Survey and inspection teams need to carry a camera or sensor over long lines and large sites where there is no runway. A multirotor drone lands too soon, and an aeroplane needs a strip. They need an electric fixed-wing drone that takes off and lands vertically on a small level patch and cruises on its wing between. Two people bring it in a van, put it together, fly it and pack it away several times a week.

The payload hangs inside the fuselage and looks straight down. Its mounting pattern is given, because teams own these payloads already. The crew must be able to cut the supply to every motor from outside, without opening the aircraft.

It is a middle-priced professional tool. Cost matters, but not ahead of a safe hover. About 60 are built a year. Processes and suppliers are open.

| Need | Target or limit |
|---|---|
| Payload | 2.5 kg, up to 90 mm tall, on four M4 screws in a 60 mm square |
| Mass ready to fly, without payload | 16 kg |
| Endurance in cruise, without payload | 2 hours |
| Cruise speed | at least 20 m/s |
| Wingspan | at most 3.6 m |
| Longest packed piece | 2.5 m |
| Each wing packed, with all that stays on it | within 1.65 × 0.7 m |
| Field assembly | two people, 10 minutes |
| Hard landing | 3.8 g |
| Surroundings | outdoors, light rain, -10 to 45 °C |
| Emergency stop | cuts supply to all motors from outside |
| Volume | 60 a year |

## Design

**What the brief asks of the structure**

The brief allows 16 + 2.5 = 18.5 kg at take-off. My estimate for this construction is 21.7 kg with leads and payload, so I size loads on that: 213 N of weight. Each rotor holds 53 N in hover. I design each arm for 95 N, which gives 380 / 213 = 1.8 times the weight for control. The pusher's mount takes 85 N. At 3.8 g the two packs press on their floor with 5.5 × 9.81 × 3.8 = 205 N.

**1. Separate rotors for lift and for cruise**

Hovering for two hours at 18.5 kg takes about 3.3 kW, so 6.6 kWh, or some 30 kg of packs. A plain multirotor is out. Tilting rotors save motors but put a moving joint and its actuator in the path of the lift. I use four fixed lift rotors and a pusher, and accept idle rotors in cruise.

The span is 3,220 mm and the area about 1.0 m². At 22 m/s and 213 N the lift coefficient is 0.71, which leaves room above the stall. A V-tail needs only two panels and two servos.

**2. Lift drives that hover below their rating**

A 22 inch propeller has 0.245 m² of disc. At 53 N it needs about 500 W ideally, or 830 W at 60% efficiency. At 5,100 rpm that is 1.6 N m, against 1.9 rated. At 95 N and 6,800 rpm it is 2.8 N m, the motor's peak.

Each motor sits on a 4 mm aluminium plate. Its screws clamp through aluminium posts, so the nylon pod cannot creep under them.

Yaw is the weak axis. Rotor drag gives 4 × 2.8 / 95 = 0.12 N m per newton of thrust change on every rotor. Rolling each boom outward by 3° adds 4 × 0.052 × 0.575 = 0.12 N m, so the hold on heading doubles.

**3. Arms that fold along the wing**

With rigid booms the pods alone make a wing pack 1.25 m wide. Removing the booms each time means screws and power plugs in the field. So the arms fold 90° toward the wing tip, and the pack stays within 1.5 × 0.6 m.

The hinge pin is parallel to the rotor's axis, so thrust does not turn the hinge. An M46 × 1.5 union collar slides over the fold and draws the arm's flange against the joint face. The front arm brings 95 × 0.395 = 37.5 N m, about 0.9 kN on one side of the collar's shoulder. Hand tightening may not preload that much, so the joint's stiffness needs a test. A thumb screw stops the collar from shaking loose.

**4. A wing that resists the booms' twist**

One rotor at full thrust and its partner stopped twist the wing with 95 × 0.575 = 55 N m. Thin plastic skins alone are too soft for that. Carbon cloth on the bias is wound round root rib, foam core and boom rib. I estimate 1,400 to 2,200 N m/rad, so 1.4 to 2.2° of twist, still to be tested.

Each wing slides onto two carbon joiners. At full thrust the main one (29.9 × 27 mm) carries 190 N × 0.417 m = 79 N m at the seam, or 90 MPa. A flush latch holds the wing, and a blind-mating plug connects it.

**5. Skins for 60 aircraft a year**

Moulded carbon sandwich would be lighter, but takes long hand work for every shell. I form ABS over simple tools and trim it on a router. The fuselage parts along its middle plane with 1.5° of draft. The wing skins are 0.47 mm thick and rest on foam cores. This choice costs mass.

ABS also moves with heat: 830 mm over 55 K is about 4 mm. The outer spar is therefore bonded only in its bushes.

**6. Power, stop and balance**

Two 22.8 V, 27 Ah packs in series give 45.6 V and 1.23 kWh. Hover then draws about 92 A; at half the voltage it would be twice that. The packs lie forward to balance the long tail.

A latching button on the spine holds the main switch on. Releasing it cuts all five motor controllers. Each drive has its own fuse on one board.

The button alone would bring a hand into the 1,150 - 559 = 591 mm between the rotors. So its line to the main switch runs through a radio release, whose contact opens on a coded command from the crew's hand unit. The key there has a guard. Once open, the contact must stay open until the packs are unplugged, or the drives could start again under someone's hands. The part's description in the model doesn't ask for that hold yet, and must. A lost signal leaves the contact closed, so that it cannot drop the aircraft; out of range, only the button is left.

**7. Controls**

At 22 m/s an aileron of 738 × 75 mm with a hinge coefficient of 0.3 needs 0.37 N m. The servo is rated at 0.8 and peaks at 1.5. Arm and horn are both 22 mm, so torque passes one to one.

**8. Ground contact**

The front legs take about four fifths of the weight. At 3.8 g that is 324 N per foot on a 135 mm lever: 44 N m on 44 × 4 mm of aluminium 7075, or 375 MPa, under its yield of about 480.

An upright pusher blade clears the floor by only 311 - 292 = 19 mm. The controller parks it level before landing.

**Making**

- ABS, formed and routed: fuselage sides, hatch, wing skins.
- PA12, powder printed: pods, pylons, fairings, control surfaces, tail panels. Hollow pieces need holes for the powder.
- Birch plywood, laser cut: bulkheads, floors, webs and flat ribs, with tabs that locate them.
- Aluminium: turned and milled fold sleeves, laser-cut plates and bent legs, sawn tubes and posts.
- Bought: motors, propellers, controllers, servos, packs, avionics, carbon tubes, foam cores, latches.

**Leads**

Lift leads run from the board through wing plug, wing, boom plug and boom. They cross each fold through a 25 mm bore, with slack. The pusher's leads pass its spinning bell in a closed duct.

**Assembly and service**

1. Bond bulkheads, floors and webs; fit the board; close the sides.
2. Build each wing on its spar, wind the torsion box, then close the skins.
3. Build the booms, pull their leads, and fit pods and drives.
4. Fit legs and pusher, then tail and wings, and screw the booms under the wings.
5. Strap in the packs, close the hatch, fit the propellers last.

Packs, main switch, radio release and sockets are reached through the top hatch. The autopilot, regulators and radios come out downward on a tray, and each servo comes off with its cover.

**Check against the brief**

- Payload: met. The plate has the 60 mm pattern and 279 - 170 = 109 mm beneath it, against 90.
- Mass: missed. About 19.2 kg is estimated, against 16; the formed and printed construction is the main cause. To lose 3.2 kg, the skins and printed shells must become moulded sandwich, of carbon but of glass over the aerials, which costs hand work and saves perhaps half of their estimated 4.4 kg, and packs of 280 Wh/kg must save another 5.5 - 1,230 / 280 = 1.1 kg. That is barely enough, and doesn't cover the thicker bow and second lift drives named below, so weight, balance and the packs' current at full thrust must still be checked.
- Endurance: missed by estimate. At 520 W two hours take 1.04 kWh and leave about three minutes of hover. At 19.2 kg the power may reach 680 W, which gives 1.5 hours. Getting down to 16 kg may restore the two hours: 680 × (16 / 19.2)^1.5 = 517 W, but only at 22 × (16 / 19.2)^0.5 = 20.1 m/s. Neither figure has any margin, so power and speed must be measured together in flight.
- Cruise speed: to be tested; designed for 22 m/s.
- Span: met, 3.22 m against 3.6.
- Longest piece: met, 2.23 m from probe to spinner, against 2.5.
- Wing pack: met, within 1.5 × 0.6 m, against 1.65 × 0.7.
- Assembly time: to be tested.
- Hard landing: to be tested. By calculation the front bow holds on both feet, but yields if one foot takes it all; its frame and bonds need a drop test. For one foot the bow must grow to 6 mm: 648 N × 0.14 m on 44 × 6 mm is 344 MPa. That adds about 0.13 kg, slightly more than the mass savings leave over.
- Rain and temperature: to be tested. The top hatch has foam seals, but the belly hatch has none, and the lift motors are open.
- Emergency stop: to be tested. Button and radio release open the same line, so either cuts all five drives. The button needs a hand between the rotors; the release works from a distance, but its range needs a test, and so do its hold after the command and its safety against false trips in flight.
- Safe hover: missed if a lift drive fails. Its diagonal partner must then throttle back too, and 2 × 95 = 190 N cannot carry 213 N. Each arm needs a second motor with its own controller and propeller before release, as a parachute opens too late in a low hover. The four add about 1.8 kg, for which no saving is found yet.
- Volume: not shown. No process needs costly hard tooling, but the hours for each aircraft must be added up for 60 a year.
- Price: not shown; bought parts and hours must be costed.

The model that follows doesn't have the lighter shells and packs, the 6 mm bow or an answer to a dead lift drive. They hold up its release to you, because mass and endurance miss your limits, a hard landing on one foot bends the leg, and a failed drive drops the aircraft. So do the radio release's tests, because a false trip would drop the aircraft, and a stop that fails could leave someone to be cut.

design.py (build123d, millimetres) builds the pieces and their assembly, and ends with product, the parts list, where each made piece names the folder of its shop programs. Part 1 of 5:

FILE: design.py
"""Fixed-wing VTOL drone: four lift rotors on folding arms, a high wing, a V-tail and a pusher.

x runs out along the left wing, y aft from the middle of the four rotors, z up from the floor.
"""
import math
from functools import cache
from typing import NamedTuple

from build123d import *


BOND = 0.15  # glue line
SEAM = 0.09  # each half skin stops this far short of its parting plane
PLY = 3
TAB = 20
FIT = 0.2  # play of tabs, and of tubes in ribs
M3_HOLE, M4_HOLE = 3.4, 4.5  # ISO 273, medium
SMALL_HOLE, PILOT = 2.4, 1.8  # for the 2.2 mm tapping screws
TEE_BARREL, TEE_FLANGE, TEE_SHORT, TEE_LONG = 5.4, (15, 1), 2.8, 7  # M4 tee nuts, and their barrels' lengths
TAPE_W, TAPE_T = 20, 0.25  # glass tape, laid in epoxy behind the skins' seams

# ---------------------------------------------------------------- fuselage
NOSE_Y, TAIL_Y = -824, 1236
BODY_ROWS = [  # y, half width, belly, crown, fullness above and below
    (NOSE_Y, 0, 292, 292, 2, 2),
    (-800, 32, 262, 326, 2, 2),
    (-740, 63, 235, 366, 2.1, 2.1),
    (-620, 97, 202, 412, 2.4, 2.3),
    (-450, 112, 178, 431, 2.8, 2.5),
    (-200, 118, 164, 433, 3.2, 2.6),
    (150, 112, 164, 422, 3.2, 2.6),
    (550, 92, 183, 394, 2.9, 2.5),
    (950, 72, 217, 373, 2.4, 2.3),
    (TAIL_Y, 55, 256, 366, 2, 2),
]
BODY_WALL, BODY_DRAFT = 1.15, 1.5
LINING = BODY_WALL + BOND  # frames lie this far under the outer face
HATCH_CORNERS = [(-578, 325), (-212, 353), (-150, 450), (-630, 450)]  # y, z
HATCH_R, HATCH_GAP = 14, 0.8
HATCH_SCREW = (-574, 345)  # y, z
RIM_W, RIM_T, RIM_LOW, SEAL_W, SEAL_T, SEAL_ROOM = 7, 1.3, (356, 359), 5, 3, 2  # under the hatch's edges
BOLT_Y, BOLT_Z, BOLT_D, BOLT_THROW, BEZEL_D = -112, 421, 4, 8, 18
CATCH_Y, CATCH_BITE, CATCH_SINK, HATCH_PEG, HATCH_PEG_D = (-188, -174), 7, 9, (18, -180), 5
BUTTON_Y, BUTTON_D, BUTTON_GRIP = 315, 16, 6
PORTS = [(-486, 281), (-384, 277)]  # y, z on the left flank
PORT_L, PORT_W, PORT_T, PORT_SUNK, PORT_SCREWS, PORT_LEAN = 78, 13, 2, 1.6, 69, -2.5
BELLY_Y, BELLY_Z, BELLY_SCREWS = (-130, 133), 190, (-120, 123)  # payload hatch
WINDOW_D, WINDOW_T, WINDOW_Z, WINDOW_LEDGE = 70, 2, 168, 3  # the camera looks through it
INLET_Y, INLET_Z, INLET_SCREWS = (575, 725), 203, (585, 715)  # grille under the cruise controller
INLET_SLOT, INLET_PITCH, INLET_SLOTS = (5, 84), 10, 6
NOTCH_R = 11  # corners of the openings in the belly
BLADE_Y, BLADE_CHORD, BLADE_TOP, BLADE_FOOT, BLADE_WALL = 46, 90, 540, 434, 1.2
COAX_AT, COAX_HOLE, ANTENNA, ANTENNA_TOP, SERVICE_SOCKET = (3, 30), 3.5, (6, 34, 86), BLADE_TOP - 12, (50, 9, 8)
PROBE_Z, PROBE_D, PROBE_Y, SOCKET_Y, SOCKET_D, SOCKET_MOUTH = 240, 5, (-864, -763), (-784, -726), 14, (8, 3)
HOSE_Y, HOSE_HOLE = -756, 11
SEAM_TAPES = {  # crown 1 or belly -1, and the ends; the keel, the frames and the lugs back the rest of the seam
    "Nose crown tape": (1, -795, -645), "Wing crown tape": (1, -92, 148), "Front spine tape": (1, 155, 297), "Rear spine tape": (1, 333, 558),
    "Tail crown tape": (1, 565, 920), "Stub crown tape": (1, 940, 1036), "Cone crown tape": (1, 1056, 1218),
    "Nose belly tape": (-1, -745, -637), "Bay belly tape": (-1, -240, -150), "Rear belly tape": (-1, 155, 558), "Tail belly tape": (-1, 742, 920), "Cone belly tape": (-1, 1082, 1218)}

# Frames and floors inside the fuselage
NOSE_FRAME_Y, HATCH_FRAME_Y, WING_FRAME_Y, TAIL_FRAME_Y = -635, -148, 150, 560  # front faces
FRAME_RIM, FRAME_BAR = 17, 16
BATTERY_FLOOR_Z, CENTRE_FLOOR_Z, SHELF_Z, CONTROLLER_Z = 242, 300, 330, 262  # undersides
FLOOR_TABS, WEB_X, WEB_LOW, WEB_TAB_Z = 45, 30, 372, 398
SILL_W, SILL_T, FRAME_HEAD, PAD, PAYLOAD_HOLES = 16, 4, 384, (44, 80, 5), 60
BATTERY, BATTERY_Y, STRAP_W, STRAP_T, STRAP_PITCH = (70, 210, 90), -506, 20, 1.5, 120
STRAP_SLOT, KEEL_TABS, KEEL_HOLES = STRAP_W + 2, (BATTERY_Y, -371), (-500, -450, -400, -350)
STOP, STOP_PLAY = (130, 12), 0.5  # the packs lie between two stops
STOPS_Y = (BATTERY_Y - BATTERY[1] / 2 - STOP_PLAY - PLY, BATTERY_Y + BATTERY[1] / 2 + STOP_PLAY)  # front faces
POWER_Y, MAIN_SWITCH, SWITCH_SCREWS = -325, (56, 48, 16), [(-34, 0), (34, 0)]
EAR_W, EAR_T = 9, 3  # switch and sockets are screwed down by their ears, through the open hatch, into tee nuts
PACK_SOCKET_X, PACK_SOCKET, PACK_NOSE, SOCKET_SCREWS = 60, (20, 36, 20), (14, 30, 12), [(-16, -12), (16, 12)]
POWER_SCREWS = SWITCH_SCREWS + [(x + side * PACK_SOCKET_X, y) for side in (1, -1) for x, y in SOCKET_SCREWS]
BOARD, BOARD_R, BOARD_Y, BOARD_HOLES, SPACER_H = (124, 92, 2), 3, -205, (114, 82), 12
SUPPLY_VOLTS, PIGTAIL_POLES, PIGTAIL_HOLE = 45.6, 22, 6  # for wire of 16 mm2
DRIVE_AMPS, AVIONICS_AMPS = 50, {"autopilot": 0.5, "servo": 1.7, "payload": 1.7, "backup": 0.5, "radio": 0.2}  # the most that each draws from the packs
DRIVE_OUTLETS = {name: (21 * (k - 2), 33) for k, name in enumerate(("rear right", "front right", "cruise", "front left", "rear left"))}
AVIONICS_OUTLETS = {name: (-53, 8 * k - 31) for k, name in enumerate(AVIONICS_AMPS)}
BOARD_PLUGS = {"battery": (0, -35), "avionics": (43, -40.5), "sense": (49, -4), **DRIVE_OUTLETS, **AVIONICS_OUTLETS}
TRAY, TRAY_Y, TRAY_WINDOW, TRAY_SCREWS, LEAD_WINDOW_X = (152, 216), 2, (118, 204), (136, 170), 94  # the avionics come out through the belly hatch on this tray
ISOLATORS, ISOLATOR_H, PAYLOAD_PLATE = (104, 130), 15, (124, 150)

# ---------------------------------------------------------------- legs
FRONT_LEG_Y, REAR_LEG_Y = -279, 1046


class Bow(NamedTuple):
    top: float  # height of the face that bears on the fuselage
    flat: float  # half length of that face
    angle: float
    t: float
    root: float  # width
    tip: float
    foot: tuple  # diameter, length, and how far the leg reaches past its axis
    screws: tuple

    @property
    def radius(self):
        return 5 * self.t

    @property
    def knee(self):
        """The middle of the leg where it leaves the bend."""
        a, r = math.radians(self.angle), self.radius + self.t / 2
        return Vector(self.flat + r * math.sin(a), 0, self.top - self.t / 2 - r * (1 - math.cos(a)))

    @property
    def leg(self):
        """The straight length that sets the foot on the floor."""
        return (self.knee.Z - self.foot[0] / 2) / math.sin(math.radians(self.angle)) + self.foot[2]

    @property
    def toe(self):
        """The middle of the leg's end, with z down the leg."""
        way = Vector(1, 0, 0).rotate(Axis.Y, self.angle)
        return Plane(self.knee + way * self.leg, x_dir=(0, 1, 0), z_dir=way)


FRONT_BOW = Bow(182, 68, 54, 4, 44, 34, (18, 50, 2), ((-30, -11), (-30, 11), (30, -11), (30, 11)))
REAR_BOW = Bow(234, 24, 61, 4, 36, 30, (10, 41, 0), ((-10, 0), (10, 0)))  # the right leg mirrors the left
LEG_SEAT = 13  # the legs' screws draw on tee nuts through so much nylon
DRAIN_D = 5  # the battery bay drains aft, into the front leg's notch

# ---------------------------------------------------------------- wing and tail
WING_WALL = 0.47  # formed from 0.5 sheet
EDGE = 2 * (WING_WALL + SEAM)  # thickness of trailing edges


class Panel(NamedTuple):
    """A straight-tapered lifting surface: x along the span, y along the chord, z up from the chord."""
    span: tuple
    nose: tuple
    tail: tuple
    thick: float
    camber: float
    hinge: float  # y of the control surface's axis
    flap: tuple  # its ends
    link: float  # x of its pushrod

    def edges(self, x):
        t = (x - self.span[0]) / (self.span[1] - self.span[0])
        return [a + (b - a) * t for a, b in (self.nose, self.tail)]

    def point(self, u, edges, inset=0.0):
        """y and z on the section: u runs from -1 under the tail through 0 at the nose to 1."""
        def at(u):
            s, chord = u * u, edges[1] - edges[0]
            half = 5 * self.thick * chord * (0.2969 * abs(u) - 0.126 * s - 0.3516 * s**2 + 0.2843 * s**3 - 0.1036 * s**4)
            return complex(edges[0] + chord * s, 4 * self.camber * chord * s * (1 - s) * (1.3 - 0.6 * s) + (half + s * EDGE / 2) * math.copysign(1, u))
        way = at(u + 1e-4) - at(u - 1e-4)
        p = at(u) - 1j * inset * way / abs(way)
        return p.real, p.imag

    def height(self, x, y, side, inset=0.0):
        nose, tail = self.edges(x)
        return self.point(side * math.sqrt((y - nose) / (tail - nose)), (nose, tail), inset)[1]

    def profile(self, x, inset=0.0, upto=1.0, edges=None):
        """The closed outline at x, over that share of the chord."""
        return closed([(x, *self.point(math.sqrt(upto) * k / 18, edges or self.edges(x), inset)) for k in range(-18, 19)])

    def body(self, x0, x1, inset=0.0, upto=1.0):
        return Solid.make_loft([self.profile(x, inset, upto) for x in (x0, x1)], ruled=True)

    @property
    def axis(self):
        """The hinge line: x along it, from the pushrod's plane."""
        a, b = (Vector(x, self.hinge, (self.height(x, self.hinge, 1) + self.height(x, self.hinge, -1)) / 2) for x in self.flap)
        way = (b - a).normalized()
        return Location(Plane(a + way * (self.link - a.X), x_dir=way, z_dir=way.cross(Vector(0, 1, 0))))


# The wing's own frame lies on the chord plane under the spar
ROOT_X, SKIN_END, TIP_X = 158, 1540, 1610
SKIN_START = ROOT_X + 0.2
WING = Panel((ROOT_X, TIP_X), (-105, -75), (271, 165), 0.12, 0.025, 127, (741, 1479), 1060)
WING_AT = Pos(0, -45, 394) * Rot(-1, 0, 0)
# The hinge lines of ailerons and ruddervators, and the seams of the printed tips
PRINT_WALL, TIP_WALL, HINGE_D, SHROUD, FLAP_GAP = 1, 0.9, 3, 5, 1.5
HINGE_BUSH = (4.5, PLY, HINGE_D + 0.04)  # outside, length, bore
RIB_INSET = WING_WALL + 0.08
WING_TIP_ROWS = [(SKIN_END + 0.2, 0, 0), (1565, 0, 0), (1588, 3, 0), (1601, 14, 1), (1607, 32, 3), (TIP_X, 62, 8)]  # x, nose and tail set back
FAIRING_ROWS = [(34, 32), (55, 31), (74, 28), (89, 22), (100, 14), (110, 7), (120, 2.4), (132, 0.3), (145, 0), (ROOT_X - 0.2, 0)]  # x, flare
FAIRING_TILT, FAIRING_WALL, FAIRING_EDGE = 28, 1.3, 0.9  # its own frame lies across the printer; its edge is a step
LATCH_Y, LATCH_L, LATCH_W, LATCH_T, LATCH_SCREW = -31, 39, 46, 3, 33.5
# Spars, ribs and connectors
SPAR_Z, SPAR_D, JOINER_D, SPAR_END, BUSH_X, BUSH_L = 7.8, 32, 30, 660, (560, 644), 16
JOINER_PAD = (JOINER_D - 0.5, 3)  # the main joiner ends on soft pads, so that it cannot hold a wing off its latch
JOINER_END, REAR_JOINER_END = BUSH_X[0] - JOINER_PAD[1], 260  # the rear one is bonded in its sleeve
OUTER_SPAR_D, OUTER_SPAR_END, SPAR_START = 20, 1490, ROOT_X + 0.5
REAR_TUBE, REAR_TUBE_D, REAR_JOINER_D, REAR_TUBE_END = (115, 7), 18, 16, 594
ROOT_RIB_X, ROOT_WEB, RIB_RIM = (SPAR_START, SPAR_START + 16), (1.6, 4), 1.3  # the web is thicker between the tubes
CLOTH_T, BOX_CHORD, BOX_LAP = 0.15, 0.95, 14  # the torsion box reaches over this share of the chord, and so far onto the boom rib
CABLE_WAY, PLUG = (56, 8), (44, 14)
BOOM_PLUG, BOOM_PLUG_NOSE, BOOM_PLUG_Z, BOOM_SOCKET_H = (22, 30, 10), (16, 24, 7.5), 391.5, 15
RIBS = {"Aileron rib": 738, "Hinge rib": 1111, "End rib": 1482}
REAR_SPAR_Y, AILERON_JOINT, AILERON_PEG, PEG_D = 109, 1118, (36, -2), 4
TONGUE, END_TAB, TONGUE_BITE, HINGE_LUG = (7, 8), (4, 6), 4, 11  # z and height of the rear spar's ends; they and the hinge rib's lug set the ribs' stations and twist
TAPE_REACH, CORE_DENSITY, CORE_COVER = 6.5, 30e-6, 5  # the tape's edges behind the nose; g/mm3; the least foam under a skin
INNER_HOLLOWS = [((-72, -36), (-66, -36)), ((38, 86), (38, 86)), ((140, 190), (138, 172))]  # y of each hollow's round ends, at the root and at the boom rib
OUTER_HOLLOWS, HOLLOW_RISE, NOSE_WINDOW = [(-55, -30), (31, 92)], 4, 21  # these rise toward the boom rib, over the servo's frame; the ribs' first window starts so far behind the nose
BOOM_SCREWS, BOOM_RIB_W = (-95, 105), 54  # y in the aircraft
POST_D, POST_L, POST_BORE, POST_PROUD, WASHER = 8, 51, 5.4, 0.4, (10, 1, 5.3)  # the boom's screws clamp through posts; washer to ISO 7089

TAIL = Panel((85, 568), (905, 1047), (TAIL_Y, TAIL_Y), 0.10, 0, 1171, (104, 470), 208)
TAIL_APEX, TAIL_ANGLE = 305, 38.5
TAIL_AT = Pos(0, 0, TAIL_APEX) * Rot(0, -TAIL_ANGLE, 0)
TAIL_ROOT, TAIL_JOINT = 93, TAIL.flap[1] + FLAP_GAP  # seams of root and tip
TAIL_TIP_ROWS = [(TAIL_JOINT + BOND, 0, 0), (500, 0, 0), (526, 3, 0), (547, 26, 0), (561, 68, 1), (568, 122, 5)]
TAIL_WEBS, TAIL_SPAR = (146, 280, 400), ((104, 152), (169, 300), (312, 420), (432, 470))  # the spar's gaps pass the lead and the powder
TAIL_ROD_Y, TAIL_ROD_D, TAIL_ROD = REAR_LEG_Y, 10, (12, 403)
TAIL_PIN_Y, TAIL_PIN_D, TAIL_PIN = 930, 8, (24, 124)
TAIL_PIN_Z, TAIL_PIN_FLOAT = 1.5, 1.6  # the pin lies above the chord, so that a panel fits its own side only, and enters a slot
TAIL_BLEND, TAIL_BLEND_L = 7, 30  # the root spreads by so much over this length
TAIL_LOCK_X, TAIL_LOCK_L, TAIL_FLAT = 50, 16, (5, 1.5)  # the lock screw's tip stands in a notch of the pin
TAIL_WIRE_Y, TAIL_PLUG_D, TAIL_PLUG_L, TAIL_PLUG_RIM, TAIL_FRAME_W, TAIL_SPOKE = 990, 12, 12, (14, 1), 16, 3
TAIL_SCREW = (1095, 258)  # y, z
LOCK_HOLE, LOCK_BEZEL = 11, (18, 2.5, 1)  # the oval's height inside, and the rim's width and thickness

# Servo and linkage, about the output's axis in the plane of the arm
SERVO_CASE, SERVO_TABS, SERVO_HOLES = (-35, -5, -27, 9), (-10, -8, -34, 16), (-31, 13)
SERVO_H, SERVO_ARM, PUSHROD = 15, 22, 65
COVER, COVER_T, COVER_AT, COVER_SCREWS, SERVO_WELL = (58, 62), 2, (-16, -9), (49, 48), (40, 52)
COVER_Z = -SERVO_H / 2 - 0.1  # its inner face
AILERON_THROW, RUDDER_THROW = 20, 25

# ---------------------------------------------------------------- booms and rotors
ROTOR_PITCH, BOOM_Z, BOOM_D, BOOM_WALL, BOOM_WIRE_HOLE = 1150, 359, 40, 1, 19
BOOM_X = ROTOR_PITCH / 2
CANT = 3  # each boom is rolled so that its rotors lean outward, which doubles their hold on the heading
BOOM_AT = Pos(BOOM_X, 0, BOOM_Z) * Rot(0, CANT, 0)
FOLD_Y, FOLD_ANGLE = (-180, 290), 90
PYLON_Y, PYLON_D, PYLON_WEB, PYLON_WALL = (-154, 222), 48, (-134, 192, 46), 1.2  # under the wing
SCREW_SEAT = PYLON_D / 2 - 1  # under the boom's axis
# The fold inside each collar: z along the arm from the joint face, x toward the wing's tip, so that the arm folds along the wing
FOLD_D, FOLD_BORE, FOLD_NECK, FLANGE_L = 44, 25, 24, 4
SPIGOT_D, SPIGOT_BORE, SPIGOT_L = BOOM_D - 2 * BOOM_WALL - 2 * BOND, 35, 36
FOLD_THREAD, FOLD_PITCH, THREAD_START, RELIEF_L = 46, 1.5, -12, 3  # on the fixed half
FOLD_PIN, FOLD_PIN_D, FOLD_PIN_L, LUG_W, LUG_R, PIN_SEAT_D = (17, -6), 5, 18, 10, 4.5, 7  # a coiled spring pin, whose drag in the lug holds the arm where it is put
LUG_L, SLOT_DEPTH = LUG_R - FOLD_PIN[1], FOLD_D / 2 - FOLD_PIN[0] - FOLD_PIN[1]  # the lug lies on the slot's floor when folded
SLOT_W, STEP_DEPTH = LUG_W + 0.2, SLOT_DEPTH + 2
CROSS_PIN_D, CROSS_PIN_HOLE, CROSS_PIN_Z, ARM_KEY = 4, 4.1, (-33, 10), (6, 8)  # pins through boom and arm, and keys in the pod, hold each rotor's axis in line with the boom's posts
PIN_SPRING = 0.04  # spring pins are drawn so much larger than their holes
O_RING, O_RING_GROOVE, GROOVE_Z = (BOOM_D, 1.5), 42.4, (12.5, 14.5)  # squeezed 20% on the arm: its drag locks the collar and parks it
COLLAR_D, COLLAR_RUN, COLLAR_END = 52, 27, 16
KNOB, KNOB_Z, KNOB_THREAD = (16, 3.5), -5, (4, 0.7, 6)  # the thumb screw on top of each collar: its head; diameter, pitch and length
POD_D, POD_Z, POD_WALL, POD_NECK, ARM_STOP, POD_FACETS, FACET_DEPTH = 100, (-21, 23), 1.5, 108, 48, 8, 1.2
PLATE_D, PLATE_T, PLATE_Z, POD_SCREWS, PLATE_BORE, WIRE_HOLE = 77, 4, 8, 44, 12, (19.5, 9)
PLATE_VENT = (31, 9, 36)  # radius, width, arc
POD_SEAT, POD_POST_D, POD_POST_BORE, POD_WASHER = POD_Z[0] - 1, 7, 4.4, (9, 0.8, 4.3)  # the pod's screws clamp through posts; washer to ISO 7089
POD_POST_L = PLATE_Z - POD_SEAT
POD_WEB, POD_BEAM, POD_DRAIN = 1.6, 8, 4  # webs tie each post's boss to the wall, and two beams to the arm's socket
LIFT_ESC, LIFT_ESC_Y, ESC_FINS, ESC_EARS = (32, 44, 16), -13, (26, 36, 3.5), [(-21, 5), (21, 5)]  # its fins stand through the pod's floor, in the rotor's wash
MOTOR_D, MOTOR_H, MOTOR_PCD, MOTOR_SINK, HUB_SCREWS = 74, 32, 30, 9.2, 46  # base: four M4 on 30
PROP_D, PROP_PITCH, PROP_HUB, PROP_SCREWS = 559, 180, 6, 28  # 22 x 7 inch
PROP_ANGLES = (-7, 14, -17, 22)
# Anticlockwise from above is 1. With these hands the rotors' drag, their cant and the wing's twist all yaw the same way.
PROP_HANDS = (-1, 1, 1, -1)
PUSHER_Z, PUSHER_D, PUSHER_PITCH, PUSHER_HUB, PUSHER_Y = 311, 584, 330, 16, 1282  # 23 x 13 inch
RING_L, RING_SPIGOT, RING_BORE, FIREWALL_D, FIREWALL_T, FIREWALL_PCD = 20, 16, 66, 86, 3, 76
VENT_W, VENT_R, VENT_ARC, SHAFT_HOLE = 10, 35, 52, 14  # the vents lie outside the motor's base
FIREWALL_Y = TAIL_Y + RING_L - FIREWALL_T
# The cruise motor's leads pass its bell in a closed duct, and are tied at its mouth and on the controller's shelf
GUIDE_R, GUIDE_DUCT, GUIDE_WALL, GUIDE_Z, GUIDE_TONGUE = 37.7, (17, 5), 1.2, (9, 70), 8  # under the axis; inside; from the firewall
GUIDE_SCREWS, GUIDE_BOSS, GUIDE_WAY, LOW_VENT_ARC = [(-35.5, -13.5), (-35.5, 13.5)], (8, 9), (37.5, 11, 44), 12
TIE, TIE_ROOM, SHELF_TIE_Y = (2.5, 1), 7.5, 207.5  # the band's section, and the height that it binds

UP = (Align.CENTER, Align.CENTER, Align.MIN)
DOWN = (Align.CENTER, Align.CENTER, Align.MAX)
CUT, KEEP = Mode.SUBTRACT, Mode.INTERSECT
X, Y, Z = Vector(1, 0, 0), Vector(0, 1, 0), Vector(0, 0, 1)


# ================================================================ shapes that several pieces share
def spline(points):
    return Edge.make_spline([Vector(p) for p in points], parameters=list(range(len(points))))


def closed(points):
    """A spline and the line that closes it."""
    return Wire([spline(points), Edge.make_line(points[-1], points[0])])


def block(x0, x1, y0, y1, z0, z1):
    return Solid.make_box(x1 - x0, y1 - y0, z1 - z0, Plane((x0, y0, z0)))


def rod(start, way, d, length):
    return Solid.make_cylinder(d / 2, length, Plane(Vector(start), z_dir=way))


def slot_rod(d, stretch, length):
    """Along z from 0, and wider along x by the stretch."""
    with BuildPart() as p:
        with BuildSketch():
            SlotOverall(d + stretch, d) if stretch else Circle(d / 2)
        extrude(amount=length)
    return p.part


def keyed_rod(d, z0, z1):
    """With a flat 1 deep toward +y."""
    with BuildPart() as p:
        add(rod((0, 0, z0), Z, d, z1 - z0))
        add(block(-d, d, d / 2 - 1, d, z0, z1), mode=CUT)
    return p.part


def facing(at, way):
    return Location(Plane(Vector(at), z_dir=way))


def spanwise(x, y, z):
    """z out along the span, x aft."""
    return Location(Plane((x, y, z), x_dir=Y, z_dir=X))


def across(p):
    """The point or direction on the right-hand side."""
    return Vector(-Vector(p).X, Vector(p).Y, Vector(p).Z)


def both(place):
    """A place on the left and its twin on the right."""
    p = Plane(place)
    return [place, Location(Plane(across(p.origin), x_dir=-across(p.x_dir), z_dir=across(p.z_dir)))]


def mirrored(left):
    with BuildPart() as p:
        add(left)
        mirror(about=Plane.YZ, mode=Mode.REPLACE)
    return p.part


def grid(dx, dy):
    return [(sx * dx / 2, sy * dy / 2) for sx in (-1, 1) for sy in (-1, 1)]


def ring_of(pcd, count=4, start=45):
    return [(pcd / 2 * math.cos(a), pcd / 2 * math.sin(a)) for a in (math.radians(start + 360 * k / count) for k in range(count))]


def fair_curve(xs, ys):
    """The natural cubic spline through the points, as a function."""
    h = [b - a for a, b in zip(xs, xs[1:])]
    slope = [(b - a) / d for a, b, d in zip(ys, ys[1:], h)]
    m = [0.0] * len(xs)
    for _ in range(40):
        for k in range(1, len(h)):
            m[k] = (6 * (slope[k] - slope[k - 1]) - h[k - 1] * m[k - 1] - h[k] * m[k + 1]) / (2 * (h[k - 1] + h[k]))

    def value(x):
        k = min(max(sum(x > v for v in xs) - 1, 0), len(h) - 1)
        t = x - xs[k]
        return ys[k] + t * (slope[k] - h[k] * (2 * m[k] + m[k + 1]) / 6) + t * t * m[k] / 2 + t**3 * (m[k + 1] - m[k]) / (6 * h[k])
    return value


def faired(rows, steps=4):
    """The rows of a loft, with more of them between on fair curves."""
    curves = [fair_curve(range(len(rows)), column) for column in zip(*rows)]
    return [[curve(k / steps) for curve in curves] for k in range(steps * (len(rows) - 1) + 1)]


BODY_LINES = [fair_curve([math.sqrt(r[0] - NOSE_Y) for r in BODY_ROWS], [r[k] for r in BODY_ROWS]) for k in range(1, 6)]


def station(y, inset=0.0):
    """Half width, middle height, half height and fullness of the fuselage at y, inset under its face."""
    here, on = ([line(math.sqrt(v - NOSE_Y)) for line in BODY_LINES] for v in (y, y + 0.01))
    w, low, top = (here[k] + way * inset * math.hypot(1, (on[k] - here[k]) / 0.01) for k, way in enumerate((-1, 1, -1)))
    return w, (low + top) / 2, (top - low) / 2, max(here[3], 2), max(here[4], 2)


def flank(y, inset=0.0, seam=0.0, side=1):
    """The section's half from crown to belly; both lean away from the seam by the tool's draft."""
    w, mid, h, above, below = station(y, inset)
    points = []
    for k in range(25):
        s, c = math.sin(k * math.pi / 24), math.cos(k * math.pi / 24)
        n = above if c > 0 else below
        r = (abs(s) ** n + abs(c) ** n) ** (-1 / n)
        x = max(w * r * s, seam)
        points.append((side * x, y, mid + (h - x * math.tan(math.radians(BODY_DRAFT))) * r * c))
    return spline(points)


def to_skin(start, way, inset=0.0):
    """Where a line from inside the fuselage meets its skin."""
    near, far = 0.0, 300.0
    for _ in range(30):
        p = Vector(start) + Vector(way) * ((near + far) / 2)
        w, mid, h, above, below = station(p.Y, inset)
        n = above if p.Z > mid else below
        inside = abs(p.X / w) ** n + abs((p.Z - mid) / (h - abs(p.X) * math.tan(math.radians(BODY_DRAFT)))) ** n < 1
        near, far = ((near + far) / 2, far) if inside else (near, (near + far) / 2)
    return p


def on_flank(y, z, slope=0.0):
    """A place on the left flank: z out of the skin, x aft."""
    p, aft, up = (to_skin((0, y + dy, z + dz), X) for dy, dz in ((0, 0), (0.5, 0.5 * slope), (0, 0.5)))
    return Location(Plane(p, x_dir=aft - p, z_dir=(aft - p).cross(up - p)))


def crown(y, inset=0.0, side=1):
    _, mid, h, *_ = station(y, inset)
    return mid + side * h


def stations(y0, y1, count):
    """Evenly spread, but closer toward the nose."""
    a, b = math.sqrt(y0 - NOSE_Y), math.sqrt(y1 - NOSE_Y)
    return [NOSE_Y + (a + (b - a) * k / (count - 1)) ** 2 for k in range(count)]


def body_section(y, inset=0.0):
    return Wire([flank(y, inset), flank(y, inset, side=-1)])


@cache
def hull(y0, y1, inset=0.0):
    """A length of the fuselage's solid form."""
    return Solid.make_loft([body_section(y, inset) for y in stations(y0, y1, 4 + round((y1 - y0) / 70))])


@cache
def side_form(skirt=12):
    """The inside of the left skin, carried on past the seam."""
    wires = []
    for y in stations(NOSE_Y + 1.3, TAIL_Y + 6, 40):
        edge = flank(y, BODY_WALL)
        top, low, draft = edge @ 0, edge @ 1, Vector(0, 0, 0.06 * skirt)
        wires.append(Wire([edge, *Wire.make_polygon([low, low - X * skirt - draft, top - X * skirt + draft, top], close=False).edges()]))
    return Solid.make_loft(wires)


def side_view(corners, radius, grow=0.0):
    """A rounded outline in y and z."""
    with BuildSketch(Plane.YZ) as s:
        Polygon(*corners, align=None)
        fillet(s.vertices(), radius)
        if grow:
            offset(amount=grow)
    return s.sketch.face()


def notch(span, z, grow=0.0):
    return side_view([(span[0], z - 70), (span[1], z - 70), (span[1], z), (span[0], z)], NOTCH_R, grow)


def hatch_outline(grow=0.0):
    return side_view(HATCH_CORNERS, HATCH_R, grow)


def side_openings():
    """What the router takes out of each side, seen along x."""
    legs = [notch((y - bow.root / 2 - NOTCH_R, y + bow.root / 2 + NOTCH_R), bow.top + 0.5) for y, bow in ((FRONT_LEG_Y, FRONT_BOW), (REAR_LEG_Y, REAR_BOW))]
    return [hatch_outline(HATCH_GAP), notch(BELLY_Y, BELLY_Z, HATCH_GAP), notch(INLET_Y, INLET_Z, HATCH_GAP), *legs]


def wing_point(x, y, z):
    return (WING_AT * Pos(x, y, z)).position


def tail_point(x, y, z=0):
    return (TAIL_AT * Pos(x, y, z)).position


SIDE_HOLES = [(wing_point(0, 0, SPAR_Z), SPAR_D + 0.6), (wing_point(0, *REAR_TUBE), REAR_TUBE_D + 0.6), (wing_point(0, *CABLE_WAY), 20)]
CROWN_HOLES = [(BOLT_Y, BEZEL_D + 0.6), (BUTTON_Y, BUTTON_D + 0.5)]
TAIL_WAY, LOCK_WAY = Plane(TAIL_AT).x_dir, -Plane(TAIL_AT).z_dir
LOCK_HOLE_AT = to_skin(tail_point(TAIL_LOCK_X, TAIL_PIN_Y), LOCK_WAY)
PORT_AT = [on_flank(y, z, math.tan(math.radians(PORT_LEAN))) for y, z in PORTS]
HATCH_SCREW_AT, TAIL_SCREW_AT = on_flank(*HATCH_SCREW), on_flank(*TAIL_SCREW)
HATCH_INSERT_AT = HATCH_SCREW_AT * Pos(0, 0, -LINING - 0.2)
BUTTON_AT = Pos(0, BUTTON_Y, crown(BUTTON_Y) + 0.04) * Rot(math.degrees(math.atan(crown(BUTTON_Y + 0.5) - crown(BUTTON_Y - 0.5))), 0, 0)


def side_drillings(left):
    """Holes drilled in the skin: where, the way out, and diameter."""
    holes = [(to_skin(tail_point(0, y, z), TAIL_WAY), TAIL_WAY, d) for y, z, d in ((TAIL_ROD_Y, 0, TAIL_ROD_D + 1), (TAIL_PIN_Y, TAIL_PIN_Z, TAIL_PIN_D + 3), (TAIL_WIRE_Y, 0, 9))]
    holes += [(LOCK_HOLE_AT, LOCK_WAY, LOCK_HOLE), (TAIL_SCREW_AT.position, Plane(TAIL_SCREW_AT).z_dir, SMALL_HOLE)]
    holes += [(to_skin((0, HOSE_Y, 300), -Z), -Z, HOSE_HOLE)]
    return holes + [(to_skin((*COAX_AT, 300), Z), Z, COAX_HOLE)] * left


def port_outlines():
    with BuildSketch(Plane.YZ) as s:
        with Locations(*[Pos(y, z) * Rot(0, 0, PORT_LEAN) for y, z in PORTS]):
            RectangleRounded(PORT_L + 1.4, PORT_W + 1.4, 2.2)
    return s.sketch.faces()


# ================================================================ fuselage skins
@cache
def fuselage_side():
    with BuildPart() as p:
        halves = [flank(y, seam=SEAM) for y in stations(NOSE_Y + 0.1, TAIL_Y, 40)]
        add(Solid.make_loft([Wire([e, Edge.make_line(e @ 1, e @ 0)]) for e in halves]))
        add(side_form(), mode=CUT)
        extrude(side_openings(), 130, dir=X, mode=CUT)
        add([rod(at, X, d, 130) for at, d in SIDE_HOLES] + [rod((0, y, 380), Z, d, 70) for y, d in CROWN_HOLES]
            + [rod(at - way * 9, way, d, 16) for at, way, d in side_drillings(False)], mode=CUT)
    return p.part


def make_left_side():
    with BuildPart() as p:
        add(fuselage_side())
        extrude(port_outlines(), 130, dir=X, mode=CUT)
        add(rod((*COAX_AT, 400), Z, COAX_HOLE, 40), mode=CUT)
    return p.part


def make_right_side():
    return mirrored(fuselage_side())


def make_seam_tape(name):
    """Laid on the right side, half its width proud."""
    side, y0, y1 = SEAM_TAPES[name]
    sections = []
    for y in stations(y0, y1, 6):
        outer, inner = ([to_skin((TAPE_W * k / 4, y, station(y)[1]), Z * side, inset) for k in range(-2, 3)] for inset in (LINING, LINING + TAPE_T))
        sections.append(Wire([spline(outer), Edge.make_line(outer[-1], inner[-1]), spline(inner[::-1]), Edge.make_line(inner[0], outer[0])]))
    with BuildPart() as p:
        add(Solid.make_loft(sections))
        add(rod((*COAX_AT, 400), Z, COAX_HOLE, 40), mode=CUT)
    return p.part


HATCH_SPAN = (HATCH_CORNERS[3][0] - 5, HATCH_CORNERS[2][0] + 5)


def make_hatch():
    with BuildPart() as p:
        add(hull(*HATCH_SPAN))
        extrude(hatch_outline(), 130, both=True, mode=KEEP)
        add(hull(*HATCH_SPAN, BODY_WALL), mode=CUT)
        with Locations(*both(HATCH_SCREW_AT)):
            Cylinder(M3_HOLE / 2, 8, mode=CUT)
    return p.part


def along_edge(rear, inset, near, far):
    """The fuselage's form inset under its face, from near to far outside the hatch's front or rear edge."""
    low, top = (Vector(0, *HATCH_CORNERS[k]) for k in ((1, 2) if rear else (0, 3)))
    out = (top - low).normalized().cross(X) * (1 if rear else -1)
    low += (top - low) * (RIM_LOW[rear] - low.Z) / (top.Z - low.Z)
    with BuildPart() as p:
        add(hull(min(low.Y, top.Y) - 20, max(low.Y, top.Y) + 20, inset))
        corners = [end + Y * reach / out.Y for end, reach in ((low, near), (low, far), (top, far), (top, near))]
        extrude(Face(Wire.make_polygon(corners)), 130, both=True, mode=KEEP)
    return p.part


def hatch_rim(rear):
    """Bonded under the sides, with a step that carries the seal and leads rain past the batteries and the board"""
    step = BODY_WALL + SEAL_ROOM
    with BuildPart() as p:
        add([along_edge(rear, LINING, HATCH_GAP + 1, RIM_W + 2), along_edge(rear, step, -RIM_W, RIM_W)])
        add(along_edge(rear, step + RIM_T, -RIM_W - 1, RIM_W + 3), mode=CUT)
    return p.part


def hatch_seal(rear):
    """Foam tape, which the hatch squeezes by a third"""
    step = BODY_WALL + SEAL_ROOM
    with BuildPart() as p:
        add(along_edge(rear, step - SEAL_T, -SEAL_W - 1, -1))
        add(along_edge(rear, step, -SEAL_W - 2, 0), mode=CUT)
    return p.part


def make_front_hatch_rim():
    return hatch_rim(False)


PEG_TOP = to_skin((*HATCH_PEG, 300), Z, LINING + 1).Z


def make_rear_hatch_rim():
    """Its ear takes the hatch's peg."""
    x, y = HATCH_PEG
    with BuildPart() as p:
        add([hatch_rim(True), block(x - 5.5, x + 5.5, y - 6, y + 13, PEG_TOP - 4.5, PEG_TOP - 1.4)])
        add(rod((x, y, PEG_TOP), -Z, HATCH_PEG_D + 2 * FIT, 6), mode=CUT)
    return p.part


def make_front_hatch_seal():
    return hatch_seal(False)


def make_rear_hatch_seal():
    return hatch_seal(True)


def belly_cover(ends, z, screws):
    span = (ends[0] - 5, ends[1] + 5)
    with BuildPart() as p:
        add(hull(*span))
        extrude(notch(ends, z), 130, both=True, mode=KEEP)
        add(hull(*span, BODY_WALL), mode=CUT)
        add([rod((0, y, 150), Z, M3_HOLE, 60) for y in screws], mode=CUT)
    return p.part


def make_belly_hatch():
    with BuildPart() as seat:
        add(hull(TRAY_Y - WINDOW_D, TRAY_Y + WINDOW_D, BODY_WALL / 2))
        add(rod((0, TRAY_Y, WINDOW_Z + WINDOW_T), -Z, WINDOW_D + 4, 20), mode=KEEP)
    with BuildPart() as p:
        add([belly_cover(BELLY_Y, BELLY_Z, BELLY_SCREWS), seat.part])
        add([rod((0, TRAY_Y, 150), Z, WINDOW_D - 2 * WINDOW_LEDGE, 30), rod((0, TRAY_Y, WINDOW_Z - BOND), Z, WINDOW_D + 1, 5)], mode=CUT)
    return p.part


def make_camera_window():
    return round_stock(WINDOW_D, WINDOW_T)


def make_cooling_grille():
    """Lets the air in, and comes off to reach the cruise controller"""
    with BuildPart() as p:
        add(belly_cover(INLET_Y, INLET_Z, INLET_SCREWS))
        with BuildSketch(Plane.XY.offset(INLET_Z + 5)):
            with Locations((0, sum(INLET_Y) / 2)):
                with GridLocations(INLET_PITCH, 0, INLET_SLOTS, 1):
                    SlotOverall(INLET_SLOT[1], INLET_SLOT[0], rotation=90)
        extrude(amount=-30, mode=CUT)
    return p.part


def belly_lug(y, y0, y1):
    """Takes one screw of a cover in the belly"""
    with BuildPart() as p:
        add(hull(y0 - 2, y1 + 2, LINING))
        add(block(-14, 14, y0, y1, 150, crown(y, side=-1) + 14), mode=KEEP)
        add([rod((0, y, 150), Z, 4, crown(y, LINING, -1) + 4.5 - 150), rod((0, y, 150), Z, M3_HOLE, 70)], mode=CUT)
    return p.part


def make_front_belly_lug():
    return belly_lug(BELLY_SCREWS[0], HATCH_FRAME_Y + PLY, BELLY_SCREWS[0] + 8)


def make_rear_belly_lug():
    return belly_lug(BELLY_SCREWS[1], BELLY_SCREWS[1] - 8, WING_FRAME_Y)


def make_front_grille_lug():
    return belly_lug(INLET_SCREWS[0], TAIL_FRAME_Y + PLY, INLET_SCREWS[0] + 8)


def make_rear_grille_lug():
    return belly_lug(INLET_SCREWS[1], INLET_SCREWS[1] - 8, INLET_Y[1] + 15)


(_y0, _z0), (_y1, _z1) = HATCH_CORNERS[:2]
SILL_AT = Pos(0, _y0, _z0) * Rot(math.degrees(math.atan2(_z1 - _z0, _y1 - _y0)), 0, 0)


@cache
def make_left_hatch_lug():
    """Stands on the sill and takes the hatch's screw"""
    y = HATCH_SCREW[0]
    with BuildPart() as p:
        add(hull(y - 20, y + 20, LINING))
        add(SILL_AT * block(88, 120, -3, 15, SILL_T / 2, 27), mode=KEEP)
        add(insert_holes([HATCH_INSERT_AT], 3, 4, 8), mode=CUT)
    return p.part


def make_right_hatch_lug():
    return mirrored(make_left_hatch_lug())


def make_hatch_catch():
    """Bonded under the hatch's rear edge: its tapered peg centres the hatch, and the bolt shoots into its countersunk hole"""
    x, y = HATCH_PEG
    with BuildPart() as p:
        add([block(-11, 11, *CATCH_Y, BOLT_Z - 6.5, 440), block(0, x + 5, *CATCH_Y, PEG_TOP - 0.5, 440)])
        add(hull(CATCH_Y[0] - 10, CATCH_Y[1] + 10, LINING), mode=KEEP)
        add(Pos(x, y, PEG_TOP) * turned([(0, 0), (HATCH_PEG_D, 0), (HATCH_PEG_D, -4.5), (1.5, -11), (0, -11)]))
        with Locations(facing((0, CATCH_Y[1], BOLT_Z), Y)):
            CounterSinkHole(BOLT_D / 2 + FIT, CATCH_SINK / 2, 20, counter_sink_angle=70)
    return p.part


def make_button_seat():
    """Backs the skin round the arming button"""
    with BuildPart() as p:
        add(hull(BUTTON_Y - 20, BUTTON_Y + 20, LINING))
        with Locations(BUTTON_AT * Pos(0, 0, -BUTTON_GRIP)):
            Cylinder(BUTTON_D - 1, 10, align=UP, mode=KEEP)
            Cylinder(BUTTON_D / 2 + 0.1, 10, align=UP, mode=CUT)
    return p.part


def make_port_cover():
    with BuildPart() as p:
        with BuildSketch():
            RectangleRounded(PORT_L, PORT_W, 1.5)
            with GridLocations(PORT_SCREWS, 0, 2, 1):
                Circle(SMALL_HOLE / 2, mode=CUT)
        extrude(amount=PORT_T)
    return p.part


def make_port_frame():
    """Bonded behind the skin; holds both sockets and the covers' screws"""
    span = (PORTS[0][0] - PORT_L / 2 - 12, PORTS[1][0] + PORT_L / 2 + 12)
    seats = [at * Pos(0, 0, -PORT_SUNK) for at in PORT_AT]
    with BuildPart() as p:
        add(hull(*span, LINING))
        with BuildSketch(Plane.YZ):
            with Locations(Pos(*[(a + b) / 2 for a, b in zip(*PORTS)]) * Rot(0, 0, PORT_LEAN)):
                RectangleRounded(PORTS[1][0] - PORTS[0][0] + PORT_L + 10, PORT_W + 11, 4)
        extrude(amount=130, mode=KEEP)
        add(hull(*span, LINING + 5.5), mode=CUT)
        with Locations(*seats):
            Box(PORT_L + 0.6, PORT_W + 0.6, 5, align=UP, mode=CUT)
            Box(SERVICE_SOCKET[0] + 2 * BOND, SERVICE_SOCKET[1] + 2 * BOND, 20, mode=CUT)
            with GridLocations(PORT_SCREWS, 0, 2, 1):
                Cylinder(PILOT / 2, 20, mode=CUT)
    return p.part


@cache
def make_left_lock_bezel():
    """An oval rim round the way to the tail's lock screw."""
    (height, rim, thick), span = LOCK_BEZEL, (TAIL_PIN_Y - 20, TAIL_PIN_Y + 20)
    with BuildPart() as p:
        add(hull(*span, -BOND - thick))
        with BuildSketch(Plane.YZ):
            with Locations((LOCK_HOLE_AT.Y, LOCK_HOLE_AT.Z)):
                Ellipse(height / 2 + rim, LOCK_HOLE / 2 + rim, rotation=90)
                Ellipse(height / 2, LOCK_HOLE / 2, rotation=90, mode=CUT)
        extrude(amount=130, mode=KEEP)
        add(hull(*span, -BOND), mode=CUT)
    return p.part


def make_right_lock_bezel():
    return mirrored(make_left_lock_bezel())


def blade_section(z, chord, thick, aft=0.0, inset=0.0):
    foil, reach = TAIL._replace(thick=thick / chord), 0.9 if inset else 1
    edges = (BLADE_Y + aft - chord / 2, BLADE_Y + aft + chord / 2)
    return closed([(x, y, z) for y, x in (foil.point(reach * k / 12, edges, inset) for k in range(-12, 13))])


def make_dorsal_blade():
    """A hollow blade that stands in a flared foot; two webs hold the antenna."""
    foot = [(420, 104, 23), (BLADE_FOOT - 3, 102, 21), (BLADE_FOOT + 6, BLADE_CHORD + 4, 16)]
    rows = [(BLADE_FOOT, BLADE_CHORD + 2, 14, 0), (BLADE_TOP - 6, BLADE_CHORD - 3, 11, 0), (BLADE_TOP - 2, BLADE_CHORD - 7, 9, 1), (BLADE_TOP, BLADE_CHORD - 16, 5, 3)]
    middle, reach = COAX_AT[1] + 4, ANTENNA[1] / 2 + BOND
    with BuildPart() as room:
        add(Solid.make_loft([blade_section(415, *rows[0][1:], BLADE_WALL + 0.1), blade_section(ANTENNA_TOP, *rows[1][1:], BLADE_WALL - 0.1)], ruled=True))
        add([block(-10, 10, *sorted((middle + way * reach, middle + way * (reach + BLADE_WALL))), 410, BLADE_TOP) for way in (-1, 1)], mode=CUT)
    with BuildPart() as p:
        add([Solid.make_loft([blade_section(*r) for r in part], ruled=True) for part in (foot, rows)])
        add([hull(-20, 110, -BOND), room.part], mode=CUT)
    return p.part


def make_probe_socket():
    y0, y1 = SOCKET_Y
    with BuildPart() as p:
        with BuildSketch(Plane.XZ.offset(-y0)):
            with Locations((0, PROBE_Z + 10)):
                SlotCenterToCenter(20, SOCKET_D, rotation=90)
        extrude(amount=y0 - y1)
        fillet(p.faces().sort_by(Axis.Y)[0].edges(), 2)
        add(hull(y0 - 4, y1 + 4, -BOND), mode=CUT)
        add(block(-10, 10, y1 - 13, y1 + 1, 200, 300), mode=CUT)
        add([rod((0, y0 - 1, PROBE_Z), Y, PROBE_D + FIT, 24), rod((0, y0, PROBE_Z), Y, *SOCKET_MOUTH), block(-5, 5, PROBE_Y[1] + 1, HOSE_Y + HOSE_HOLE / 2, PROBE_Z - 3, 300)], mode=CUT)
    return p.part


# ================================================================ fuselage frames
def bulkhead(y, bars, slots, head=None):
    """A ring frame with bars at the floors; x across, y up, z forward from its rear face."""
    narrow = y if y < HATCH_FRAME_Y else y + PLY
    flat = Plane.XZ.offset(-narrow)
    with BuildSketch() as windows:
        add(flat.to_local_coords(Face(body_section(narrow, FRAME_RIM))))
        for z in bars:
            with Locations((0, z + PLY / 2)):
                Rectangle(300, FRAME_BAR, mode=CUT)
        if head:
            with Locations((0, head + 50)):
                Rectangle(300, 100, mode=CUT)
    with BuildPart() as p:
        with BuildSketch():
            add(flat.to_local_coords(Face(body_section(narrow, LINING))))
            add([f for f in windows.sketch.faces() if f.area > 600], mode=CUT)
            for x, z, w, h in slots:
                with Locations((x, z)):
                    Rectangle(w + FIT, h + FIT, mode=CUT)
            if y == HATCH_FRAME_Y:
                with Locations((0, BOLT_Z)):
                    Circle(BOLT_D / 2 + 0.5, mode=CUT)
        extrude(amount=PLY, dir=Z)
    return p.part


def tab_slots(z, xs=(-FLOOR_TABS, FLOOR_TABS)):
    return [(x, z + PLY / 2, TAB, PLY) for x in xs]


WEB_SLOTS = [(x, WEB_TAB_Z, PLY, 12) for x in (-WEB_X, WEB_X)]

def make_nose_bulkhead():
    return bulkhead(NOSE_FRAME_Y, (BATTERY_FLOOR_Z, SHELF_Z), tab_slots(BATTERY_FLOOR_Z) + tab_slots(SHELF_Z, [0]))


def make_hatch_bulkhead():
    return bulkhead(HATCH_FRAME_Y, (BATTERY_FLOOR_Z, CENTRE_FLOOR_Z), tab_slots(BATTERY_FLOOR_Z) + tab_slots(CENTRE_FLOOR_Z) + WEB_SLOTS, FRAME_HEAD)


def make_wing_bulkhead():
    return bulkhead(WING_FRAME_Y, (CENTRE_FLOOR_Z,), tab_slots(CENTRE_FLOOR_Z, (-FLOOR_TABS, 0, FLOOR_TABS)) + WEB_SLOTS, FRAME_HEAD)


def make_tail_bulkhead():
    return bulkhead(TAIL_FRAME_Y, (CONTROLLER_Z,), tab_slots(CONTROLLER_Z, [0]))


def floor_outline(y0, y1, z):
    """A floor between two bulkheads, out to the skin, with its tabs."""
    ys = [y0 + (y1 - y0) * k / 8 for k in range(9)]
    edge = [(min(to_skin((0, y, h), X, LINING).X for h in (z, z + PLY)), y, 0) for y in ys]
    other = [across(p) for p in edge]
    with BuildSketch() as s:
        add(Face(Wire([spline(edge), Edge.make_line(edge[-1], other[-1]), spline(other[::-1]), Edge.make_line(other[0], edge[0])])))
        with Locations(*[(x, y) for x in (-FLOOR_TABS, FLOOR_TABS) for y in (y0, y1)]):
            Rectangle(TAB, 2 * PLY)
    return s.sketch


def make_battery_floor():
    with BuildPart() as p:
        with BuildSketch():
            add(floor_outline(NOSE_FRAME_Y + PLY, HATCH_FRAME_Y, BATTERY_FLOOR_Z))
            with Locations((0, BATTERY_Y)):
                with GridLocations(2 * BATTERY[0] + 2 * STRAP_T, STRAP_PITCH, 2, 2):
                    RectangleRounded(4, STRAP_SLOT, 1.5, mode=CUT)
                with GridLocations(BATTERY[0], 66, 2, 3):
                    RectangleRounded(40, 46, 8, mode=CUT)
            with Locations((0, BOARD_Y)):
                RectangleRounded(84, 60, 10, mode=CUT)
                with GridLocations(*BOARD_HOLES, 2, 2):
                    Circle(M3_HOLE / 2, mode=CUT)
            with Locations((0, KEEL_TABS[1])):
                with GridLocations(92, 0, 2, 1):
                    RectangleRounded(66, 32, 8, mode=CUT)
            with Locations(*[(x, POWER_Y + y) for x, y in POWER_SCREWS]):
                Circle((TEE_BARREL + FIT) / 2, mode=CUT)
            with Locations(*[(x, y + PLY / 2) for x in (-FLOOR_TABS, FLOOR_TABS) for y in STOPS_Y]):
                Rectangle(TAB + FIT, PLY + FIT, mode=CUT)
            with Locations(*[(0, y) for y in KEEL_TABS]):
                Rectangle(PLY + FIT, TAB + FIT, mode=CUT)
        extrude(amount=PLY, dir=Z)
    return p.part


def make_battery_stop():
    """Stands across the floor at each end of the packs; x across, y up."""
    with BuildPart() as p:
        with BuildSketch():
            Rectangle(*STOP, align=(Align.CENTER, Align.MIN))
            with GridLocations(2 * FLOOR_TABS, 0, 2, 1):
                Rectangle(TAB, 2 * PLY)
        extrude(amount=PLY)
    return p.part


def make_keel():
    """Stands on the belly's seam, props the battery floor and ends on the leg frame's web; x aft, y up."""
    y0, y1, web = NOSE_FRAME_Y + PLY, FRONT_LEG_Y - FRONT_BOW.root / 2 - 1, FRONT_LEG_Y - 0.8
    low, top = FRONT_BOW.top + 3 + BOND, BATTERY_FLOOR_Z
    belly = [(y, crown(y, LINING, -1)) for y in (y0 + (y1 - 40 - y0) * k / 6 for k in range(7))]
    with BuildPart() as p:
        with BuildSketch():
            with BuildLine():
                add(spline(belly))
                Polyline(belly[-1], (y1 - 18, low), (web, low), (web, top - 2), (y1, top - 2), (y1, top), (y0, top), belly[0])
            make_face()
            with Locations(*[(y, top) for y in KEEL_TABS]):
                Rectangle(TAB, 2 * PLY)
            with Locations((BATTERY_Y, top)):
                with GridLocations(STRAP_PITCH, 0, 2, 1):
                    Rectangle(STRAP_SLOT, 10, mode=CUT)
            with Locations(*[(y, top - 32) for y in KEEL_HOLES]):
                Circle(15, mode=CUT)
        extrude(amount=PLY / 2, both=True)
    return p.part


def make_centre_floor():
    with BuildPart() as p:
        with BuildSketch():
            add(floor_outline(HATCH_FRAME_Y + PLY, WING_FRAME_Y, CENTRE_FLOOR_Z))
            with Locations((0, TRAY_Y)):
                RectangleRounded(*TRAY_WINDOW, 6, mode=CUT)
                with GridLocations(*TRAY_SCREWS, 2, 2):
                    Circle((TEE_BARREL + FIT) / 2, mode=CUT)
                with GridLocations(2 * LEAD_WINDOW_X, 92, 2, 3):
                    RectangleRounded(24, 76, 8, mode=CUT)
        extrude(amount=PLY, dir=Z)
    return p.part


def make_avionics_tray():
    """Screwed up under the centre floor, with the avionics standing through its window and the payload hanging below."""
    with BuildPart() as p:
        with BuildSketch():
            RectangleRounded(*TRAY, 10)
            for pitches, d in ((TRAY_SCREWS, M4_HOLE), (ISOLATORS, M3_HOLE)):
                with GridLocations(*pitches, 2, 2):
                    Circle(d / 2, mode=CUT)
            with Locations((46, 0)):
                RectangleRounded(32, 80, 8, mode=CUT)
        extrude(amount=PLY)
    return p.part


def make_spar_web():
    """Carries both spar sleeves between the bulkheads; x aft, y up."""
    y0, y1 = HATCH_FRAME_Y + PLY, WING_FRAME_Y
    top = [(y, to_skin((WEB_X + PLY / 2, y, 300), Z, LINING).Z) for y in (y0 + (y1 - y0) * k / 6 for k in range(7))]
    with BuildPart() as p:
        with BuildSketch():
            with BuildLine():
                add(spline(top))
                Polyline(top[-1], (y1, WEB_LOW), (y0, WEB_LOW), top[0])
            make_face()
            with Locations((y0, WEB_TAB_Z), (y1, WEB_TAB_Z)):
                Rectangle(2 * PLY, 12)
            for (at, _), d in zip(SIDE_HOLES, (SPAR_D + FIT, REAR_TUBE_D + FIT, 26)):
                with Locations((at.Y, at.Z)):
                    Circle(d / 2, mode=CUT)
        extrude(amount=PLY / 2, both=True)
    return p.part


def make_hatch_sill():
    """Lies along the hatch's lower edge, half under the hatch and half under the side."""
    level = Plane(SILL_AT)
    ends = [(y - level.origin.Y + way * 0.17) / level.y_dir.Y for y, way in ((NOSE_FRAME_Y + PLY, 1), (HATCH_FRAME_Y, -1))]
    ys = [ends[0] + (ends[1] - ends[0]) * k / 10 for k in range(11)]
    outer = [(min(to_skin(level.from_local_coords((0, y, h)), X, BODY_WALL + BOND / 2).X for h in (-SILL_T / 2, SILL_T / 2)), y) for y in ys]
    inner = [(x - SILL_W, y) for x, y in outer[::-1]]
    with BuildPart() as p:
        with BuildSketch():
            with BuildLine():
                add([spline(outer), spline(inner)])
                Line(outer[-1], inner[0])
                Line(inner[-1], outer[0])
            make_face()
        extrude(amount=SILL_T / 2, both=True)
    return p.part


def make_side_hatch_seal():
    """Foam tape on the sill, which the hatch's flank squeezes as it comes down"""
    level = Plane(SILL_AT).offset((SILL_T + SEAL_T) / 2)
    ys = [16 + (math.dist(*HATCH_CORNERS[:2]) - 16) * k / 8 for k in range(9)]
    outer = [(to_skin(level.from_local_coords((0, y, 0)), X, BODY_WALL / 2).X, y) for y in ys]
    inner = [(x - SEAL_W, y) for x, y in outer[::-1]]
    with BuildPart() as p:
        with BuildSketch():
            with BuildLine():
                add([spline(outer), spline(inner)])
                Line(outer[-1], inner[0])
                Line(inner[-1], outer[0])
            make_face()
        extrude(amount=SEAL_T / 2, both=True)
    return p.part


def shelf(width, length, windows=()):
    with BuildPart() as p:
        with BuildSketch():
            Rectangle(width, length, align=(Align.CENTER, Align.MIN))
            Rectangle(TAB, 2 * PLY)
            for y in windows:
                with Locations((0, y)):
                    RectangleRounded(width - 26, 64, 8, mode=CUT)
        extrude(amount=PLY)
    return p.part


def make_receiver_shelf():
    return shelf(50, 56)


def make_controller_shelf():
    with BuildPart() as p:
        add(shelf(64, TAIL_PIN_Y - TAIL_FRAME_W / 2 - TAIL_FRAME_Y - PLY, (170, 245, 318)))
        with Locations((0, SHELF_TIE_Y)):
            with GridLocations(GUIDE_DUCT[0] + TIE[1], 0, 2, 1):
                Hole(M3_HOLE / 2)
    return p.part


def make_payload_plate():
    with BuildPart() as p:
        with BuildSketch():
            RectangleRounded(*PAYLOAD_PLATE, 10)
            Circle(16, mode=CUT)
            with GridLocations(*ISOLATORS, 2, 2):
                Circle(M3_HOLE / 2, mode=CUT)
            with GridLocations(PAYLOAD_HOLES, PAYLOAD_HOLES, 2, 2):
                Circle((TEE_BARREL + FIT) / 2, mode=CUT)
        extrude(amount=PLY)
    return p.part


def make_autopilot_pad():
    with BuildPart() as p:
        with BuildSketch():
            RectangleRounded(*PAD[:2], 4)
        extrude(amount=PAD[2])
    return p.part


def insert_holes(places, d, length, screw):
    """For heat-set inserts: z of each place points out of its hole."""
    return [at * rod((0, 0, 1), -Z, size, deep + 1) for at in places for size, deep in ((d + 1, length), (d + 0.4, screw))]


def leg_screws(y, bow, drop=0.0):
    return [facing((dx, y + dy, bow.top - drop), -Z) for dx, dy in bow.screws]


def leg_nut_holes(y, bow):
    """The screw's way, and the seat of the tee nut that it draws on."""
    steps = ((M4_HOLE, -1), (TEE_BARREL + FIT, LEG_SEAT - TEE_LONG - 0.3))
    return [at * rod((0, 0, -start), -Z, d, LEG_SEAT + 1 - start) for at in leg_screws(y, bow) for d, start in steps]


def make_leg_frame():
    y, bow = FRONT_LEG_Y, FRONT_BOW
    y0, y1 = y - bow.root / 2, y + bow.root / 2
    with BuildPart() as bays:
        add(hull(y0 - 3, y1 + 3, LINING + 1.6))
        add(block(-130, 130, y0 - 2, y1 + 2, bow.top + 3, BATTERY_FLOOR_Z - 1.6), mode=KEEP)
        add([block(-130, 130, y - 0.8, y + 0.8, 150, 300), *[rod((dx, y + dy, 150), Z, TEE_FLANGE[0] + 3.4, 150) for dx, dy in bow.screws],
             *[block(dx - 1.5, dx + 1.5, y - 4, y + 4, 150, 300) for dx, _ in bow.screws[::2]]], mode=CUT)
    with BuildPart() as p:
        add([block(-130, 130, y0, y1, bow.top, BATTERY_FLOOR_Z), block(-130, 130, y0 - NOTCH_R - 3, y1 + NOTCH_R + 3, bow.top, bow.top + 1.6)])
        add([block(-130, 130, wall, wall + 1.6, 150, bow.top) for wall in (y0 - NOTCH_R - 3, y1 + NOTCH_R + 1.4)])  # these shut the skin's notch against rain
        add(rod((0, y0 - NOTCH_R, crown(y0 - NOTCH_R, LINING, -1)), -Y, DRAIN_D, 4), mode=CUT)
        add(hull(y0 - 20, y1 + 20, LINING), mode=KEEP)
        add(bays.part, mode=CUT)
        add([*leg_nut_holes(y, bow), *[rod((dx, y + dy, bow.top + LEG_SEAT), Z, TEE_FLANGE[0] + 0.6, 60) for dx, dy in bow.screws]], mode=CUT)
    return p.part


def tail_frame(y, d, start, extra=(), back=0.0, z=0.0, stretch=0.0):
    """A ring under the skin with a socket for each tail panel."""
    y0, y1 = y - TAIL_FRAME_W / 2, y + TAIL_FRAME_W / 2
    span = (y - 22, y + back + 22)
    sockets = both(TAIL_AT * spanwise(0, y, z))
    with BuildPart() as window:
        add(hull(*span, LINING + 3))
        add([at * block(-TAIL_FRAME_W, TAIL_FRAME_W, -d / 2 - TAIL_SPOKE, d / 2 + TAIL_SPOKE, -4, 120) for at in sockets], mode=CUT)
        add([block(-1.5, 1.5, y0 - 8, y1 + 8, 200, TAIL_APEX), *extra], mode=CUT)
    with BuildPart() as p:
        add([block(-90, 90, y0, y1, 200, 400), *extra])
        add(hull(*span, LINING), mode=KEEP)
        add(window.part, mode=CUT)
        add([at * Pos(0, 0, start - 0.5) * slot_rod(d + FIT, stretch, 120) for at in sockets], mode=CUT)
    return p.part


LOCK_AT = TAIL_AT * facing((TAIL_LOCK_X, TAIL_PIN_Y, TAIL_PIN_Z + TAIL_FLAT[1] - TAIL_PIN_D / 2 - TAIL_LOCK_L), -Z)  # under the lock screw's head
LOCK_INSERT_AT = LOCK_AT * Pos(0, 0, -4)


def make_front_tail_frame():
    y0 = TAIL_PIN_Y - TAIL_FRAME_W / 2
    bosses = [at * rod((0, 0, 50), -Z, 12, 60) for at in both(LOCK_INSERT_AT)]
    ledge = block(-80, 80, y0, y0 + 6, CONTROLLER_Z - 2, CONTROLLER_Z + PLY + 2)
    with BuildPart() as p:
        add(tail_frame(TAIL_PIN_Y, TAIL_PIN_D, TAIL_PIN[0], [*bosses, ledge], z=TAIL_PIN_Z, stretch=TAIL_PIN_FLOAT))
        add(insert_holes(both(LOCK_INSERT_AT), 4, 8, 12), mode=CUT)
        with Locations(*both(LOCK_INSERT_AT)):
            Cylinder(4.2, 60, align=UP, mode=CUT)
    return p.part
